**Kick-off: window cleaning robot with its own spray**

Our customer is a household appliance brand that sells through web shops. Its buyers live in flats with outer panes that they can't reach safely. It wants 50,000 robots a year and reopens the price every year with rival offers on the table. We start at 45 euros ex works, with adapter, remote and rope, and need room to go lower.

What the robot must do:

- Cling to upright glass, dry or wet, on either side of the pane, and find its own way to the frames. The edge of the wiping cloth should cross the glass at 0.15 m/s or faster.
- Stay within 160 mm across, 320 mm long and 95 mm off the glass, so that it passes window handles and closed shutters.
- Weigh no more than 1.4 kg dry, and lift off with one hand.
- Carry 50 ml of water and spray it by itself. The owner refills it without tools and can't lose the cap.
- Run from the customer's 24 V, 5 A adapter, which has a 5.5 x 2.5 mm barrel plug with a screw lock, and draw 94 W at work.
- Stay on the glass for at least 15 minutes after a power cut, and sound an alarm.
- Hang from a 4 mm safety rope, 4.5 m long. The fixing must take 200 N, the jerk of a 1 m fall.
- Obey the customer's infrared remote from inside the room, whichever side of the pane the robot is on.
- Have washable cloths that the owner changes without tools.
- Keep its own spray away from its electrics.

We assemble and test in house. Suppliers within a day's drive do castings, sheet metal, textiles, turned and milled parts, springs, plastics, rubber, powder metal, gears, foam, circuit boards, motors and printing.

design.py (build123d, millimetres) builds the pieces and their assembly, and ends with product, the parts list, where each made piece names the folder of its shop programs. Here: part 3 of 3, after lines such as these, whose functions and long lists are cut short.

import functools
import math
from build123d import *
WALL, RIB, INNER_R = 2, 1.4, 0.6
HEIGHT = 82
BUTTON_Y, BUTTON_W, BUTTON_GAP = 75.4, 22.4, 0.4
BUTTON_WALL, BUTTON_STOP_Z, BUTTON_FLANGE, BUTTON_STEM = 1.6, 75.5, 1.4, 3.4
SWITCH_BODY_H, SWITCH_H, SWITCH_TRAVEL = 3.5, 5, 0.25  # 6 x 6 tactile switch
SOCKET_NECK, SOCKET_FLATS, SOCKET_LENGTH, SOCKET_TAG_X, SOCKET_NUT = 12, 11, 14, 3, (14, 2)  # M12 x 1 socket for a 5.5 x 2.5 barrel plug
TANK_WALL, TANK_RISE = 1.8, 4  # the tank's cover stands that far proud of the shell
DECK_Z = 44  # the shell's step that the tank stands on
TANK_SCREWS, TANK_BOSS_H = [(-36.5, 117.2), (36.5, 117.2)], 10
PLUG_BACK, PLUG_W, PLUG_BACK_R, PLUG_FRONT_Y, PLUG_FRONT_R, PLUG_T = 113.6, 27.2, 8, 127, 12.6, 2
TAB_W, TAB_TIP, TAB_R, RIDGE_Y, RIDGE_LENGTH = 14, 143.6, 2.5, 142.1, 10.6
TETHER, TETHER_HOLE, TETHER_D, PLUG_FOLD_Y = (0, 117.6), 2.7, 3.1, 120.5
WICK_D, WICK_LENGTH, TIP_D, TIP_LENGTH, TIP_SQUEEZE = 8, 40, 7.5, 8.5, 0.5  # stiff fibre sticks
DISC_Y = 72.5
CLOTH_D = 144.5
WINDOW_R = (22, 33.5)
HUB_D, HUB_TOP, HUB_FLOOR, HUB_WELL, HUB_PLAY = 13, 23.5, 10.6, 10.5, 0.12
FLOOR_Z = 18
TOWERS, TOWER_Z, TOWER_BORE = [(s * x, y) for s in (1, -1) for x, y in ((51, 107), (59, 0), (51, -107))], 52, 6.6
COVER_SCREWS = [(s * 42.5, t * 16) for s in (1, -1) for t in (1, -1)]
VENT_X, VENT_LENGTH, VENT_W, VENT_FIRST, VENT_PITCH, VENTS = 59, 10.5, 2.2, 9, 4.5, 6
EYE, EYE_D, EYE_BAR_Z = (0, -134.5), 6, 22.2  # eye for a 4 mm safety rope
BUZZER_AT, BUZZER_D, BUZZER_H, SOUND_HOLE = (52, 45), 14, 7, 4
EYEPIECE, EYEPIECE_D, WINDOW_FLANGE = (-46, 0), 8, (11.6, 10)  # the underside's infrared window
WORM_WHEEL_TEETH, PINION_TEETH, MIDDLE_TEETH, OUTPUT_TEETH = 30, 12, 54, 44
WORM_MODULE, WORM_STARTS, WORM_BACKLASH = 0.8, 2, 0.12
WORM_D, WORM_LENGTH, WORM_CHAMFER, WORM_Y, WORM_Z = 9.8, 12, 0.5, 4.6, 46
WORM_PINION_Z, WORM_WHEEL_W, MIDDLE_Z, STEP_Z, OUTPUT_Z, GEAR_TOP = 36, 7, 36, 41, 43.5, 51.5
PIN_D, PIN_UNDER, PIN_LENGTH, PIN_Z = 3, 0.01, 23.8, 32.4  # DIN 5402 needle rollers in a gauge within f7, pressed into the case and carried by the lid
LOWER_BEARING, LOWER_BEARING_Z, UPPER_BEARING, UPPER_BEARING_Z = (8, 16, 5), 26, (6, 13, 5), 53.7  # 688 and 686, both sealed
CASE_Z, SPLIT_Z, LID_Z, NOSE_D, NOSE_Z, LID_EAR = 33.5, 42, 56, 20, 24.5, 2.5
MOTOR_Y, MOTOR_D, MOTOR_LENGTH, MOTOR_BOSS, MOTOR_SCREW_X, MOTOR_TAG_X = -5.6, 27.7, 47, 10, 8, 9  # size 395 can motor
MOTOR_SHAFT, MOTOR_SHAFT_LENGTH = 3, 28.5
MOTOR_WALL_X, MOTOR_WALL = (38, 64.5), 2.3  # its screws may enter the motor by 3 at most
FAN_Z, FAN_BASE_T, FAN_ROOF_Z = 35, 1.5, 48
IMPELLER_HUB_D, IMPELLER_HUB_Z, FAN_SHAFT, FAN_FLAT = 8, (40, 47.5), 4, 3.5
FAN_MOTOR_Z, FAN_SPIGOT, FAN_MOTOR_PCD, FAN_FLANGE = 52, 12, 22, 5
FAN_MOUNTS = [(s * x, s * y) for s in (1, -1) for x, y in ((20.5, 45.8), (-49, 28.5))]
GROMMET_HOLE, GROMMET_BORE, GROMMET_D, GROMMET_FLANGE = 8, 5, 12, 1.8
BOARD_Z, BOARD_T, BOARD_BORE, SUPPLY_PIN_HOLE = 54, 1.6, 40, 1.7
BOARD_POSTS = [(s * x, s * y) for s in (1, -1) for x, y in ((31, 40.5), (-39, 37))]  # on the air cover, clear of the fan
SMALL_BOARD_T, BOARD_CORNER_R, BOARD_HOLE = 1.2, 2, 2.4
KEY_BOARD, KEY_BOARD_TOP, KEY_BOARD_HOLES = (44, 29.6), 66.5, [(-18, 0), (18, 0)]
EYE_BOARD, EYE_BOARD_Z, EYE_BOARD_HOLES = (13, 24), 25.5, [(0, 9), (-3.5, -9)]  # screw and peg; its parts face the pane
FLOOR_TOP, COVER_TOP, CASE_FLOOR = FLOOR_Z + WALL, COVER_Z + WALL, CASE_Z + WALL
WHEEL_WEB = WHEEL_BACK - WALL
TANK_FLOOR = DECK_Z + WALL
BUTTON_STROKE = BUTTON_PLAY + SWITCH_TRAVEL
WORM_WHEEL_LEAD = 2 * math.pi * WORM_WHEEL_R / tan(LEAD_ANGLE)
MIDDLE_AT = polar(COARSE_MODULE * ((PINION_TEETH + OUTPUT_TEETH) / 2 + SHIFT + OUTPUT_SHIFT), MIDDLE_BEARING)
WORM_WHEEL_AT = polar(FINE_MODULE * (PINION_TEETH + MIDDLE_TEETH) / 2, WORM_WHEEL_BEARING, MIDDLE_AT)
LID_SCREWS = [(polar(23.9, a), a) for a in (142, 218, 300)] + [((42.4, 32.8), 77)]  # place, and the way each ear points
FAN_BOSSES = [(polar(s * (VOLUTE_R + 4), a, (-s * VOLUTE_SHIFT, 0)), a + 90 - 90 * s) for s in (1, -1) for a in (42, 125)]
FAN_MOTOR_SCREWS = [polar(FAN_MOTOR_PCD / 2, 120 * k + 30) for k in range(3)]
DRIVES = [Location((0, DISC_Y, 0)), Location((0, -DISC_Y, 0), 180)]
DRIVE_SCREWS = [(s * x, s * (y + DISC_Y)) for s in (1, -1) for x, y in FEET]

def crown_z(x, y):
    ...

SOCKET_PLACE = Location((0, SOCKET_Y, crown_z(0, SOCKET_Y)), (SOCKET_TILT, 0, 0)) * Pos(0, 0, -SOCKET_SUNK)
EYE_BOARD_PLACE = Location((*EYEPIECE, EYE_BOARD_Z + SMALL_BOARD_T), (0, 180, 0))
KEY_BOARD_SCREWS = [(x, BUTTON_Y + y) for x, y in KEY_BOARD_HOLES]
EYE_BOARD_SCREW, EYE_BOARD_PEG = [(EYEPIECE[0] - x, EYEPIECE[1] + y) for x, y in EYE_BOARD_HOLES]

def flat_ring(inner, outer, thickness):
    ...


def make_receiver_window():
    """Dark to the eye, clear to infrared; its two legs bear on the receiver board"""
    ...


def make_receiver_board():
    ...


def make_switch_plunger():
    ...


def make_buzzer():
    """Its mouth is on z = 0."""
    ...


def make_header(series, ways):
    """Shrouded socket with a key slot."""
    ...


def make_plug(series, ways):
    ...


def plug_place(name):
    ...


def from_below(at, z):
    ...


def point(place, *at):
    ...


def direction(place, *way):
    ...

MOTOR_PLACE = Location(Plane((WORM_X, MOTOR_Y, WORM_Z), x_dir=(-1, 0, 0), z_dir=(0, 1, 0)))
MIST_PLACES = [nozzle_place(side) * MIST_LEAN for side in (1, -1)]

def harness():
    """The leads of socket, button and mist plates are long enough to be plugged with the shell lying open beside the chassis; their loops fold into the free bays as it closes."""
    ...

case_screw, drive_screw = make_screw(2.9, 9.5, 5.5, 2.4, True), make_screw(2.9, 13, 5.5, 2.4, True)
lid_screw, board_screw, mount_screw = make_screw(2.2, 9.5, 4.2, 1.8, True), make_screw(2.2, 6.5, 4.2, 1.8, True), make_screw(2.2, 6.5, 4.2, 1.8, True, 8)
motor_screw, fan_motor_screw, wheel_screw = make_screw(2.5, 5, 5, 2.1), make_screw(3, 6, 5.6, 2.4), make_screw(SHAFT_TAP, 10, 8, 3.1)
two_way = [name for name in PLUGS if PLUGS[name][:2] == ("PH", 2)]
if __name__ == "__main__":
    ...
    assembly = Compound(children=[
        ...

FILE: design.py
        Pos(0, BUTTON_Y, KEY_BOARD_TOP) * make_switch_plunger(),  # Switch plunger-1
        EYE_BOARD_PLACE * make_receiver_board(),  # Receiver board-1
        Pos(*EYEPIECE) * make_receiver_window(),  # Receiver window-1
        Pos(*BUZZER_AT, FLOOR_TOP) * make_buzzer(),  # Buzzer-1
        plug_place("supply") * make_header("VH", 2),  # Supply header-1
        plug_place("supply") * make_plug("VH", 2),  # Supply plug-1
        plug_place("battery") * make_header("XH", 3),  # Battery header-1
        plug_place("battery") * make_plug("XH", 3),  # Battery plug-1
        plug_place("fan") * make_header("XH", 4),  # Fan header-1
        plug_place("fan") * make_plug("XH", 4),  # Fan plug-1
        *[plug_place(name) * make_header("PH", 2) for name in two_way],  # Two-way header
        *[plug_place(name) * make_plug("PH", 2) for name in two_way],  # Two-way plug
        plug_place("receiver") * make_header("PH", 3),  # Three-way header-1
        plug_place("receiver") * make_plug("PH", 3),  # Three-way plug-1
        plug_place("button") * make_header("PH", 6),  # Six-way header-1
        plug_place("button") * make_plug("PH", 6),  # Six-way plug-1
        *[from_below(at, TOWER_Z - WALL) * case_screw for at in TOWERS],  # Shell screw
        *[from_below(at, DECK_Z - WALL) * case_screw for at in TANK_SCREWS],  # Tank screw
        *[Pos(*at, COVER_TOP) * case_screw for at in COVER_SCREWS],  # Cover screw
        *[Pos(*at, CASE_FLOOR) * drive_screw for at in DRIVE_SCREWS],  # Drive screw
        *[place * Pos(*at, SPLIT_Z + LID_EAR) * lid_screw for place in DRIVES for at, _ in LID_SCREWS],  # Lid screw
        *[place * MOTOR_PLACE * Pos(side * MOTOR_SCREW_X, 0, MOTOR_WALL) * motor_screw for place in DRIVES for side in (1, -1)],  # Motor screw
        *[place * Pos(0, 0, HUB_FLOOR - WALL - 0.8) * flat_ring(2.15, 4.5, 0.8) for place in DRIVES],  # Wheel washer
        *[place * from_below((0, 0), HUB_FLOOR - WALL - 0.8) * wheel_screw for place in DRIVES],  # Wheel screw
        *[from_below(at, FAN_MOTOR_Z - WALL) * fan_motor_screw for at in FAN_MOTOR_SCREWS],  # Fan motor screw
        *[from_below(at, FAN_Z) * lid_screw for at, _ in FAN_BOSSES],  # Fan base screw
        *[Pos(*at, FAN_Z + FAN_BASE_T + GROMMET_FLANGE - 0.3) * mount_screw for at in FAN_MOUNTS],  # Fan mount screw
        *[Pos(*at, BOARD_Z + BOARD_T) * case_screw for at in BOARD_POSTS],  # Main board screw
        *[from_below(at, KEY_BOARD_TOP - SMALL_BOARD_T) * board_screw for at in KEY_BOARD_SCREWS],  # Button board screw
        Pos(*EYE_BOARD_SCREW, EYE_BOARD_Z + SMALL_BOARD_T) * board_screw,  # Receiver board screw-1
    ])

    UP, DOWN = [0, 0, 1], [0, 0, -1]
    DRIVE_MOTOR = f"brushed DC motor 395, 24 V, 9000 rpm free, 14 mNm and 0.66 A at 7550 rpm, 3.6 A stalled, shaft {MOTOR_SHAFT} x {MOTOR_SHAFT_LENGTH}"
    FAN_MOTOR = "brushless fan motor 24 V 60 W, 22000 rpm, with cover, regulating driver, speed input and tachometer"  # wound to keep 16000 rpm on the battery
    SOCKET = "DC barrel socket, panel 5.5 x 2.5, M12, screw lock, 24 V 5 A"
    SWITCH = "tactile switch 6 x 6 x 5, surface mount, 5 N"
    HEADERS = {"Supply": "VH 2", "Battery": "XH 3", "Fan": "XH 4", "Two-way": "PH 2", "Three-way": "PH 3", "Six-way": "PH 6"}
    CONNECTORS = [(name, k) for name in HEADERS for k in range(1, len(two_way) + 1 if name == "Two-way" else 2)]
    PLUG_AMPS = {"PH": 2, "XH": 3, "VH": 10}

    def made(name, material, finish, **more):
        return {name: {"folder": name.lower().replace(" ", "_"), "material": material, "finish": finish, **more}}

    def bought(name, what, material, finish, grams, **more):
        return {name: {"bought": what, "material": material, "finish": finish, "grams": grams, **more}}

    def thread(male, d, pitch, at, z0, z1):
        return {"male": male, "d": d, "pitch": pitch, "from": [*at, z0], "to": [*at, z1]}

    def copies(name, first, last):
        return [f"{name}-{k}" for k in range(first, last + 1)]

    def put(what, way=UP, travel=40, **more):
        return {"put": [what] if isinstance(what, str) else what, "from": way, "travel": travel, **more}

    def group(name, first, *steps):
        return {"group": name, "steps": [{"put": [first] if isinstance(first, str) else first}, *steps]}

    def drive_steps(n):
        s, bearing = 3 - 2 * n, lambda which: [f"{which} bearing outer-{n}", f"{which} bearing inner-{n}"]
        return [
            group(f"motor {n}", [f"Drive motor-{n}", f"Drive motor shaft-{n}"], put(f"Worm-{n}", [0, s, 0], 25), put(bearing("Worm"), [0, s, 0], 10)),
            group(f"output {n}", f"Output shaft-{n}", put(f"Output gear-{n}", UP, 20), put(f"Shaft clip-{n}", [-s, 0, 0], 25)),
            group(f"first gear {n}", f"First pinion-{n}", put(f"Worm wheel-{n}", UP, 10)),
            group(f"middle {n}", f"Middle gear-{n}", put(f"Gear bush-{2 * n - 1}", DOWN, 10), put(f"Gear bush-{2 * n}", UP, 10)),
            group(f"lid {n}", f"Gear lid-{n}", put(bearing("Upper"), DOWN, 20)),
            group(f"drive {n}", f"Gear case-{n}", put(bearing("Lower")), put(f"@motor {n}", [0, -s, 0], 40), put(copies("Motor screw", 2 * n - 1, 2 * n), [0, s, 0], 40),
                  put(copies("Gear pin", 2 * n - 1, 2 * n)), put(f"@middle {n}"),
                  put(f"@first gear {n}", lead=round(WORM_WHEEL_LEAD), at=point(DRIVES[n - 1], *WORM_WHEEL_AT, WORM_Z)),  # it winds itself into the worm, and the free middle gear turns with it
                  put(f"@output {n}", UP, 50), put(f"@lid {n}"), put(copies("Lid screw", 4 * n - 3, 4 * n))),
        ]

    def drive_joints(n):
        place = DRIVES[n - 1]
        return [
            {"name": f"middle gear {n}", "type": "hinge", "on": "body", "moves": f"middle gear {n}", "at": point(place, *MIDDLE_AT, STEP_Z), "axis": UP},
            {"name": f"worm wheel {n}", "type": "hinge", "on": "body", "moves": f"worm wheel {n}", "at": point(place, *WORM_WHEEL_AT, WORM_Z), "axis": UP},
            {"name": f"motor {n}", "type": "hinge", "on": "body", "moves": f"rotor {n}", "at": point(place * MOTOR_PLACE, 0, 0, 0), "axis": direction(place * MOTOR_PLACE, 0, 0, 1)},
        ]

    def drive_couples(n):
        return [
            {"follows": f"middle gear {n}", "drive": f"disc {n}", "ratio": -OUTPUT_TEETH / PINION_TEETH, "between": [f"Middle gear-{n}", f"Output gear-{n}"]},
            {"follows": f"worm wheel {n}", "drive": f"middle gear {n}", "ratio": -MIDDLE_TEETH / PINION_TEETH, "between": [f"First pinion-{n}", f"Middle gear-{n}"]},
            {"follows": f"motor {n}", "drive": f"worm wheel {n}", "ratio": -WORM_WHEEL_TEETH / WORM_STARTS, "starts": WORM_STARTS, "between": [f"Worm-{n}", f"Worm wheel-{n}"]},
        ]

    def all_put(steps):
        return [copy for step in steps for copy in (all_put(step["steps"]) if "group" in step else step["put"]) if not copy.startswith("@")]

    ORDER = [
        *drive_steps(1), *drive_steps(2),
        group("impeller", "Impeller-1", put("Shroud-1", DOWN, 15)),
        group("fan", "Fan housing-1", put(["Fan motor mount-1", "Fan motor driver-1", "Fan motor stator-1", "Fan motor rotor-1", "Fan motor cover-1", *copies("Fan motor bearing", 1, 2)]),
              put(copies("Fan motor screw", 1, 3), DOWN), put("@impeller", DOWN), put("Impeller washer-1", DOWN), put("Impeller nut-1", DOWN), put("Fan base-1", DOWN), put(copies("Fan base screw", 1, 4), DOWN), put(copies("Grommet", 1, 4), DOWN)),
        group("air cover", "Air cover-1", put("Chamber gasket-1", DOWN), put(["Inlet gasket-1", *copies("Drive gasket", 1, 2)]), put("Pressure tube-1")),
        group("main board", "Main board-1", put([f"{name} header-{k}" for name, k in CONNECTORS]), put("Pressure sensor-1", DOWN)),
        group("battery", "Battery-1", put("Battery pad-1", DOWN), put("Battery pad-2")),
        *[group(f"nozzle {n}", f"Nozzle ring-{n}", put(f"Mist plate-{n}", direction(place, 0, 0, 1), 10)) for n, place in enumerate(MIST_PLACES, 1)],
        group("tank top", "Tank top-1", put("Filler plug-1")),
        group("tank", "Tank base-1", put(copies("Wick", 1, 2), UP, 25), put("Wick mat-1", UP, 30), put("@tank top"), put(copies("Wick tip", 1, 2), [0, 1, 0], 15), *[put(f"@nozzle {n}", [0, 1, 0], 15) for n in (1, 2)]),
        group("button board", "Button board-1", put(["Switch-1", "Switch plunger-1"]), put("Button pad-1")),
        group("shell", "Shell-1", put(["Socket-1", "Socket contacts-1"], direction(SOCKET_PLACE, 0, 0, 1), 30), put("Socket nut-1", direction(SOCKET_PLACE, 0, 0, -1), 60),
              put("@tank", UP, 60), put(copies("Tank screw", 1, 2), DOWN), put("Button-1", DOWN, 60), put("@button board", DOWN, 60), put(copies("Button board screw", 1, 2), DOWN, 60)),
        *[group(f"seal {n}", f"Seal foam-{n}", put(f"Seal face-{n}", DOWN, 10)) for n in (1, 2)],
        *[group(f"wheel screw {n}", f"Wheel screw-{n}", put(f"Wheel washer-{n}", UP, 15)) for n in (1, 2)],
        *[group(f"cloth {n}", f"Cloth ring-{n}", put(f"Cloth-{n}", DOWN, 20)) for n in (1, 2)],
        {"put": ["Chassis-1"]}, put("Receiver window-1"), put("Receiver board-1"), put("Receiver board screw-1"), put("Buzzer-1"),
        put("@air cover"), put(copies("Cover screw", 1, 4)), put("@drive 1", UP, 60), put("@drive 2", UP, 60), put(copies("Drive screw", 1, 6)),
        put("@fan"), put(copies("Fan mount screw", 1, 4)), put("@main board"), put(copies("Main board screw", 1, 4)), put("@battery"),
        put([f"{name} plug-{k}" for name, k in CONNECTORS], UP, 20), put("@shell", UP, 70), put(copies("Shell screw", 1, 6), DOWN, 60),
        *[put(f"@seal {n}", DOWN, 20) for n in (1, 2)], put(copies("Wheel", 1, 2), DOWN, 30),
        *[put(f"@{name} {n}", DOWN, 30) for name in ("wheel screw", "cloth") for n in (1, 2)],
    ]
    MOVING = {
        **{f"disc {n}": [f"{name}-{n}" for name in ("Output shaft", "Output gear", "Shaft clip", "Lower bearing inner", "Upper bearing inner", "Wheel", "Wheel washer", "Wheel screw", "Cloth ring", "Cloth")] for n in (1, 2)},
        **{f"middle gear {n}": [f"Middle gear-{n}", *copies("Gear bush", 2 * n - 1, 2 * n)] for n in (1, 2)},
        **{f"worm wheel {n}": [f"Worm wheel-{n}", f"First pinion-{n}"] for n in (1, 2)},
        **{f"rotor {n}": [f"Drive motor shaft-{n}", f"Worm-{n}", f"Worm bearing inner-{n}"] for n in (1, 2)},
        "fan": ["Fan motor rotor-1", "Impeller-1", "Shroud-1", "Impeller washer-1", "Impeller nut-1"],
        "button": ["Button-1"],
        "plunger": ["Switch plunger-1"],
    }

    product = {
        "name": "Twin-disc window cleaning robot with spray",
        "yearly": 50000,
        "pieces": {
            **made("Chassis", "ABS", "black plastic"),
            **made("Shell", "ABS", "#f2f2f4 plastic"),
            **made("Button", "ABS", "#e07445 plastic"),  # a milky grade that passes light
            **made("Button pad", "foam", "black foam"),
            **made("Tank top", "PC", "#2d2f30 clear"),
            **made("Tank base", "PC", "#1d1f20 plastic"),
            **made("Filler plug", "silicone", "#a2a1a4 rubber"),
            **made("Nozzle ring", "silicone", "#55585a rubber"),
            **made("Wick mat", "felt", "#1d1f20 felt"),  # wettable polyester needle felt
            **made("Air cover", "ABS", "dark grey plastic"),
            **made("Chamber gasket", "foam", "black foam"),
            **made("Drive gasket", "foam", "black foam"),
            **made("Inlet gasket", "foam", "black foam"),
            **made("Battery pad", "foam", "black foam"),
            **made("Seal foam", "foam", "black foam"),  # very soft microcellular urethane, 15 kPa when squeezed by a quarter
            **made("Seal face", "fabric", "#b79a66 plastic"),  # stock PTFE glass cloth with an adhesive back
            **made("Gear case", "PA6-GF30", "#3a3c40 plastic"),
            **made("Gear lid", "PA6-GF30", "#3a3c40 plastic"),
            **made("Worm", "brass C360", "brass"),
            **made("Worm wheel", "acetal (POM)", "white plastic"),
            **made("First pinion", "phosphor bronze", "bronze"),
            **made("Middle gear", "sintered steel", "steel"),
            **made("Output gear", "PA6-GF30", "white plastic"),
            **made("Output shaft", "stainless steel 303", "stainless steel"),
            **made("Wheel", "PBT-GF30", "black plastic"),
            **made("Cloth ring", "acetal (POM)", "black plastic"),
            **made("Cloth", "fabric", "#1b1f1f fabric"),
            **made("Fan base", "PA6-GF30", "black plastic"),
            **made("Fan housing", "PA6-GF30", "black plastic"),
            **made("Impeller", "PA6-GF30", "grey plastic"),
            **made("Shroud", "PA6-GF30", "grey plastic"),
            **made("Receiver window", "PC", "#2a0d12 plastic"),  # clear to infrared
            **made("Main board", "FR4", "green"),
            **made("Button board", "FR4", "green"),
            **made("Receiver board", "FR4", "green"),
            **bought("Drive motor", DRIVE_MOTOR, "steel", "zinc steel", 98, threads=[thread(False, 2.5, 0.45, (side * MOTOR_SCREW_X, 0), 0, -4) for side in (1, -1)]),

            **bought("Drive motor shaft", DRIVE_MOTOR, "steel", "steel", 1.9),
            **bought("Fan motor mount", FAN_MOTOR, "aluminium", "aluminium", 9, threads=[thread(False, 3, 0.5, at, 0, FAN_FLANGE) for at in FAN_MOTOR_SCREWS]),
            **bought("Fan motor driver", FAN_MOTOR, "FR4", "green", 5),
            **bought("Fan motor cover", FAN_MOTOR, "PBT-GF30", "black plastic", 3.8),
            **bought("Fan motor stator", FAN_MOTOR, "copper on silicon steel", "copper", 25),
            **bought("Fan motor bearing", FAN_MOTOR, "steel", "steel", 1.3),
            **bought("Fan motor rotor", FAN_MOTOR, "steel", "zinc steel", 32, threads=[thread(True, 3, 0.5, (0, 0), IMPELLER_HUB_Z[0] - FAN_MOTOR_Z + 0.8, IMPELLER_HUB_Z[0] - FAN_MOTOR_Z - 5.5)]),
            **bought("Gear pin", f"needle roller pin {PIN_D} x {PIN_LENGTH}, DIN 5402-3, gauge -8/-10", "hardened steel, 60 HRC", "ground steel", 1.3),
            **bought("Gear bush", "wrapped composite bush 3 x 4.5 x 3", "mild steel strip with sintered bronze and PTFE lining", "tin-plated steel", 0.2),
            **bought("Grommet", "rubber grommet for an 8 mm hole, 8 x 5, 1.5 mm panel", "rubber", "black rubber", 0.5, flexible=True),
            **bought("Battery", "lithium-ion battery pack 14.8 V 650 mAh, 4 A, with protection board, balancer and thermistor", "lithium cells in shrink sleeve", "blue plastic", 68),
            **bought("Socket", SOCKET, "PA6-GF30", "black plastic", 2, threads=[thread(True, SOCKET_NECK, 1, (0, 0), -SOCKET_LENGTH, 0)]),
            **bought("Socket contacts", SOCKET, "brass", "blackened steel", 0.3),
            **bought("Socket nut", "thin panel nut M12x1, hexagon 14, 2 thick, brass", "brass", "nickel", 1, threads=[thread(False, SOCKET_NECK, 1, (0, 0), 0, SOCKET_NUT[1])]),
            **bought("Switch", SWITCH, "PA6", "black plastic", 0.25),
            **bought("Switch plunger", SWITCH, "acetal (POM)", "grey plastic", 0.03),
            **bought("Buzzer", "piezo buzzer 14 x 7, 24 V, 10 mA, 90 dB, with oscillator and leads", "ABS", "black plastic", 1.2),
            **bought("Mist plate", "ultrasonic mesh atomiser plate 16 mm, 108 kHz, 1.5 W", "stainless steel 316", "stainless steel", 0.8),
            **bought("Wick", f"bonded polyester wick stick {WICK_D} x {WICK_LENGTH}", "felt", "#1d1f20 felt", 0.5),
            **bought("Wick tip", f"bonded polyester wick nib {TIP_D} x {TIP_LENGTH}, round-ended", "felt", "#1d1f20 felt", 0.1),
            **bought("Pressure sensor", "pressure sensor XGZP6859D, -10 to 0 kPa, 3.3 V", "PPS-GF40", "black plastic", 0.3),
            **bought("Pressure tube", "silicone tube 2.8 x 4.6", "silicone", "white rubber", 0.2),
            **{f"{name} {part}": {"bought": f"JST {kind}-way {what}, {PLUG_AMPS[kind[:2]]} A", "material": "PA6", "finish": "white plastic", "grams": 0.4}
               for name, kind in HEADERS.items() for part, what in (("header", "board header"), ("plug", "keyed crimp plug"))},
            **bought("Fan mount screw", "washer-head tapping screw 2.2 x 6.5, head 8", "steel", "zinc steel", 0.5, threads=[thread(True, 2.2, -0.99, (0, 0), 0, -6.5)]),
            **{name: {"bought": "BEARING 688"} for name in ("Lower bearing outer", "Lower bearing inner")},
            **{name: {"bought": "BEARING 686"} for name in ("Upper bearing outer", "Upper bearing inner")},
            **{name: {"bought": "BEARING 683"} for name in ("Worm bearing outer", "Worm bearing inner")},
            **{name: {"bought": "TAPPING 2.9x9.5"} for name in ("Shell screw", "Tank screw", "Cover screw", "Main board screw")},
            **{name: {"bought": "TAPPING 2.2x9.5"} for name in ("Lid screw", "Fan base screw")},
            **{name: {"bought": "TAPPING 2.2x6.5"} for name in ("Button board screw", "Receiver board screw")},
            "Drive screw": {"bought": "TAPPING 2.9x13"},
            "Motor screw": {"bought": "ISO7045 M2.5x5"},
            "Fan motor screw": {"bought": "ISO7045 M3x6"},
            "Wheel screw": {"bought": "ISO7045 M4x10", "finish": "stainless steel"},
            "Wheel washer": {"bought": "ISO7089 M4", "finish": "stainless steel"},
            "Impeller washer": {"bought": "ISO7089 M3"},
            "Impeller nut": {"bought": "ISO10511 M3"},  # at 0.2 N m it presses the hub with 13 MPa
            "Shaft clip": {"bought": "DIN6799 5", "flexible": True},
        },
        "bodies": {**MOVING, "body": [copy for copy in all_put(ORDER) if not any(copy in body for body in MOVING.values())]},
        "joins": [
            ["Tank top-1", "Tank base-1", "weld"], ["Shroud-1", "Impeller-1", "weld"],  # ultrasonic; the ridges are drawn as moulded, sunk in the other piece
            ["Filler plug-1", "Tank top-1", "press"],
            # gaskets and pads are soft closed-cell EPDM with an adhesive back
            ["Chamber gasket-1", "Air cover-1", "glue"], ["Inlet gasket-1", "Air cover-1", "glue"], ["Button pad-1", "Switch-1", "glue"], ["Buzzer-1", "Chassis-1", "glue"],
            # thread lock of the kind that a driver undoes
            *[[f"Motor screw-{k}", f"Drive motor-{(k + 1) // 2}", "glue"] for k in range(1, 5)], *[[screw, "Fan motor mount-1", "glue"] for screw in copies("Fan motor screw", 1, 3)],
            *[[f"Wheel screw-{n}", f"Output shaft-{n}", "glue"] for n in (1, 2)],
            ["Pressure tube-1", "Air cover-1", "press"], ["Pressure tube-1", "Pressure sensor-1", "press"],
            ["Pressure sensor-1", "Main board-1", "solder"], ["Switch-1", "Button board-1", "solder"],
            *[[f"{name} header-{k}", "Main board-1", "solder"] for name, k in CONNECTORS],
            *[[f"{name} plug-{k}", f"{name} header-{k}", "press"] for name, k in CONNECTORS],  # held by their contacts and a detent, and pulled by hand
            *[[f"{a}-{k}", f"{b}-{(k + 1) // 2}", "press"] for k in range(1, 5) for a, b in (("Gear pin", "Gear case"), ("Gear bush", "Middle gear"))],
            *[[f"{a}-{n}", b if b.endswith("-1") else f"{b}-{n}", how] for n in (1, 2) for a, b, how in (
                ("Worm", "Drive motor shaft", "press"), ("Worm bearing inner", "Drive motor shaft", "press"), ("Worm wheel", "First pinion", "press"), ("Cloth ring", "Wheel", "snap"),
                ("Lower bearing outer", "Gear case", "press"), ("Lower bearing inner", "Output shaft", "press"), ("Upper bearing outer", "Gear lid", "press"),
                ("Wick", "Tank base-1", "press"), ("Wick", "Wick mat-1", "press"), ("Wick tip", "Tank base-1", "press"), ("Nozzle ring", "Tank base-1", "press"), ("Mist plate", "Nozzle ring", "press"), ("Seal foam", "Chassis-1", "glue"), ("Seal face", "Seal foam", "glue"),
                ("Drive gasket", "Air cover-1", "glue"), ("Battery pad", "Battery-1", "glue"))],
        ],
        "joints": [
            {"name": "disc 1", "type": "hinge", "on": "disc 1", "moves": "body", "at": [0, DISC_Y, LOWER_BEARING_Z], "axis": DOWN},
            {"name": "disc 2", "type": "hinge", "on": "body", "moves": "disc 2", "at": [0, -DISC_Y, LOWER_BEARING_Z], "axis": UP},
            {"name": "fan", "type": "hinge", "on": "body", "moves": "fan", "at": [0, 0, FAN_MOTOR_Z], "axis": UP},
            *drive_joints(1), *drive_joints(2),
            {"name": "button", "type": "slide", "on": "body", "moves": "button", "at": [0, BUTTON_Y, BUTTON_STOP_Z], "axis": DOWN, "range": [0, BUTTON_STROKE], "holds_by": ["Button pad-1", "Button-1"]},
            {"name": "plunger", "type": "slide", "on": "body", "moves": "plunger", "at": [0, BUTTON_Y, KEY_BOARD_TOP], "axis": DOWN, "range": [0, SWITCH_TRAVEL]},
        ],
        "stops": [{"joint": "button", "at": 0, "between": ["Button-1", "Shell-1"]}, {"joint": "button", "at": BUTTON_STROKE, "between": ["Button-1", "Switch plunger-1"]},
                  {"joint": "plunger", "at": SWITCH_TRAVEL, "between": ["Switch plunger-1", "Switch-1"]}],
        "followers": [{"joint": "plunger", "between": ["Switch plunger-1", "Button-1"], "toward": -1}],
        "limbs": [{"name": "filler", "of": "Filler plug-1", "box": [[-PLUG_W, PLUG_FOLD_Y, TANK_FLOOR], [PLUG_W, TAB_TIP + 1, HEIGHT]],
                   "at": [0, PLUG_FOLD_Y, round(crown_z(0, PLUG_FOLD_Y) + TANK_RISE, 1)], "axis": [1, 0, 0], "range": [0, 80]}],
        "couples": [*drive_couples(1), *drive_couples(2)],
        # The fan draws 5.2 kPa: 57 N on each disc. On wet glass (friction 0.24) one disc alone holds 13.7 N against a weight of 12.6 N. On the battery it draws 2.75 kPa.
        # A disc wipes with 0.4 x 57 N x 0.06 m = 1.4 N m, and 2.0 at a friction of 0.58; its seal presses with 10 N and adds 0.04 N m, or 0.1 when worn. On glass that grips harder the controller eases the suction.
        # The gripping disc lifts the body with 0.9 N m. Each disc gets 247.5 x 0.014 N m x 0.58 (worm 0.63, spur stages 0.96 each); the bridge's limit of 0.9 A sets the peak.
        # At 2.0 N m the worm wheel carries 11 N, and the roots of the first pinion, the second pinion and the output gear 34, 51 and 40 MPa. Without power both cloths grip, and the discs bear no torque.
        "drives": [
            *[{"joint": f"disc {n}", "by": [f"Drive motor-{n}", f"Drive motor shaft-{n}"], "rated": 2.0, "peak": 2.8, "speed": 180, "brake": False} for n in (1, 2)],
            {"joint": "fan", "by": ["Fan motor stator-1", "Fan motor rotor-1"], "rated": 0.02, "peak": 0.03, "speed": 132000, "brake": False},
        ],
        "tools": [{"on": "Cloth-2", "at": [0, -DISC_Y, 0], "payload_kg": 0.05}],
        # Rails
        #   24 V, 5 A: outside adapter, socket, "supply" leads, 6.3 A fuse. Wiping, spraying and charging, the robot takes 3.9 A; with both discs stalled, 4.7 A.
        #   Drive rail, 24 V, 2 A at most: from 24 V through a switch that the controller opens when the button stops the robot or a fault occurs.
        #   Backed rail: 2.5 A by a diode from 24 V, or 2 A at most from the battery ("battery" leads: plus, thermistor, minus) through its 3 A fuse and a switch that holds itself through a reset.
        #     On the battery the fan slows to 16000 rpm and 23 W, for 21 minutes.
        #   3.3 V, 0.1 A: step-down converter on the backed rail. Charger: CN3704, 16.8 V within 1 %, 0.24 A, from 24 V; it ends the charge and watches the thermistor by itself.
        # Loads and inputs
        #   Drive motors: a DRV8870 bridge each, which its shunt limits to 0.9 A, on the drive rail; "drive 1" and "drive 2" leads. No brakes or encoders.
        #   Mist plates: a resonant 108 kHz stage each, switched by a 15 V gate driver; 0.13 A in all, on the drive rail; "mist 1" and "mist 2" leads.
        #   Fan: its own driver, on the backed rail, so that it runs on through a stop; "fan" leads: plus, minus, speed, tachometer.
        #   Buzzer: a transistor on the backed rail; "buzzer" leads.
        #   Button, two lamps and upper receiver: controller pins; "button" leads. Lower receiver: "receiver" leads.
        #   Pressure sensor and inertial sensor: on the main board's I2C bus.
        "cables": harness(),
        "stands": False, "mounted": ["Cloth-1", "Cloth-2"],  # at work suction holds it on an upright pane, on which the cloths slide
        "order": ORDER,
        "show": [
            {"move": {"button": BUTTON_STROKE}, "seconds": 0.3},
            {"move": {"button": 0, "fan": 720}, "seconds": 0.5},
            {"move": {"fan": 3600, "disc 1": 35, "disc 2": -200}, "seconds": 1.3, "steady": True},
            {"move": {"fan": 9360, "disc 1": -35, "disc 2": 200}, "seconds": 2.6, "steady": True},
            {"move": {"fan": 12240, "disc 1": 0, "disc 2": 0}, "seconds": 1.3, "steady": True},
        ],
        "spec": {
            "size": [CLOTH_D, 2 * DISC_Y + CLOTH_D, HEIGHT],
            "grams": 1230,
            "volts": 24, "watts": 94,
            "flows": [{"of": "air", "in": [WINDOW_R[1] - 5, y, WHEEL_WEB], "out": [VENT_X, VENT_FIRST, FLOOR_Z + 1]} for y in (DISC_Y, -DISC_Y)],
            # the suction's thrust on each drive, a disc stalled at the frame, and the jerk of 4.5 m of safety rope in a fall of 1 m
            "loads": [{"on": f"Gear case-{n}", "newtons": 40, "way": DOWN, "at": [0, y, CASE_FLOOR]} for n, y in ((1, DISC_Y), (2, -DISC_Y))]
            + [{"joint": "disc 2", "newton_metres": 2.8}, {"on": "Chassis-1", "newtons": 200, "way": [0, -1, 0], "at": [EYE[0], EYE[1] - EYE_D / 2, FLOOR_TOP]}],
        },
    }
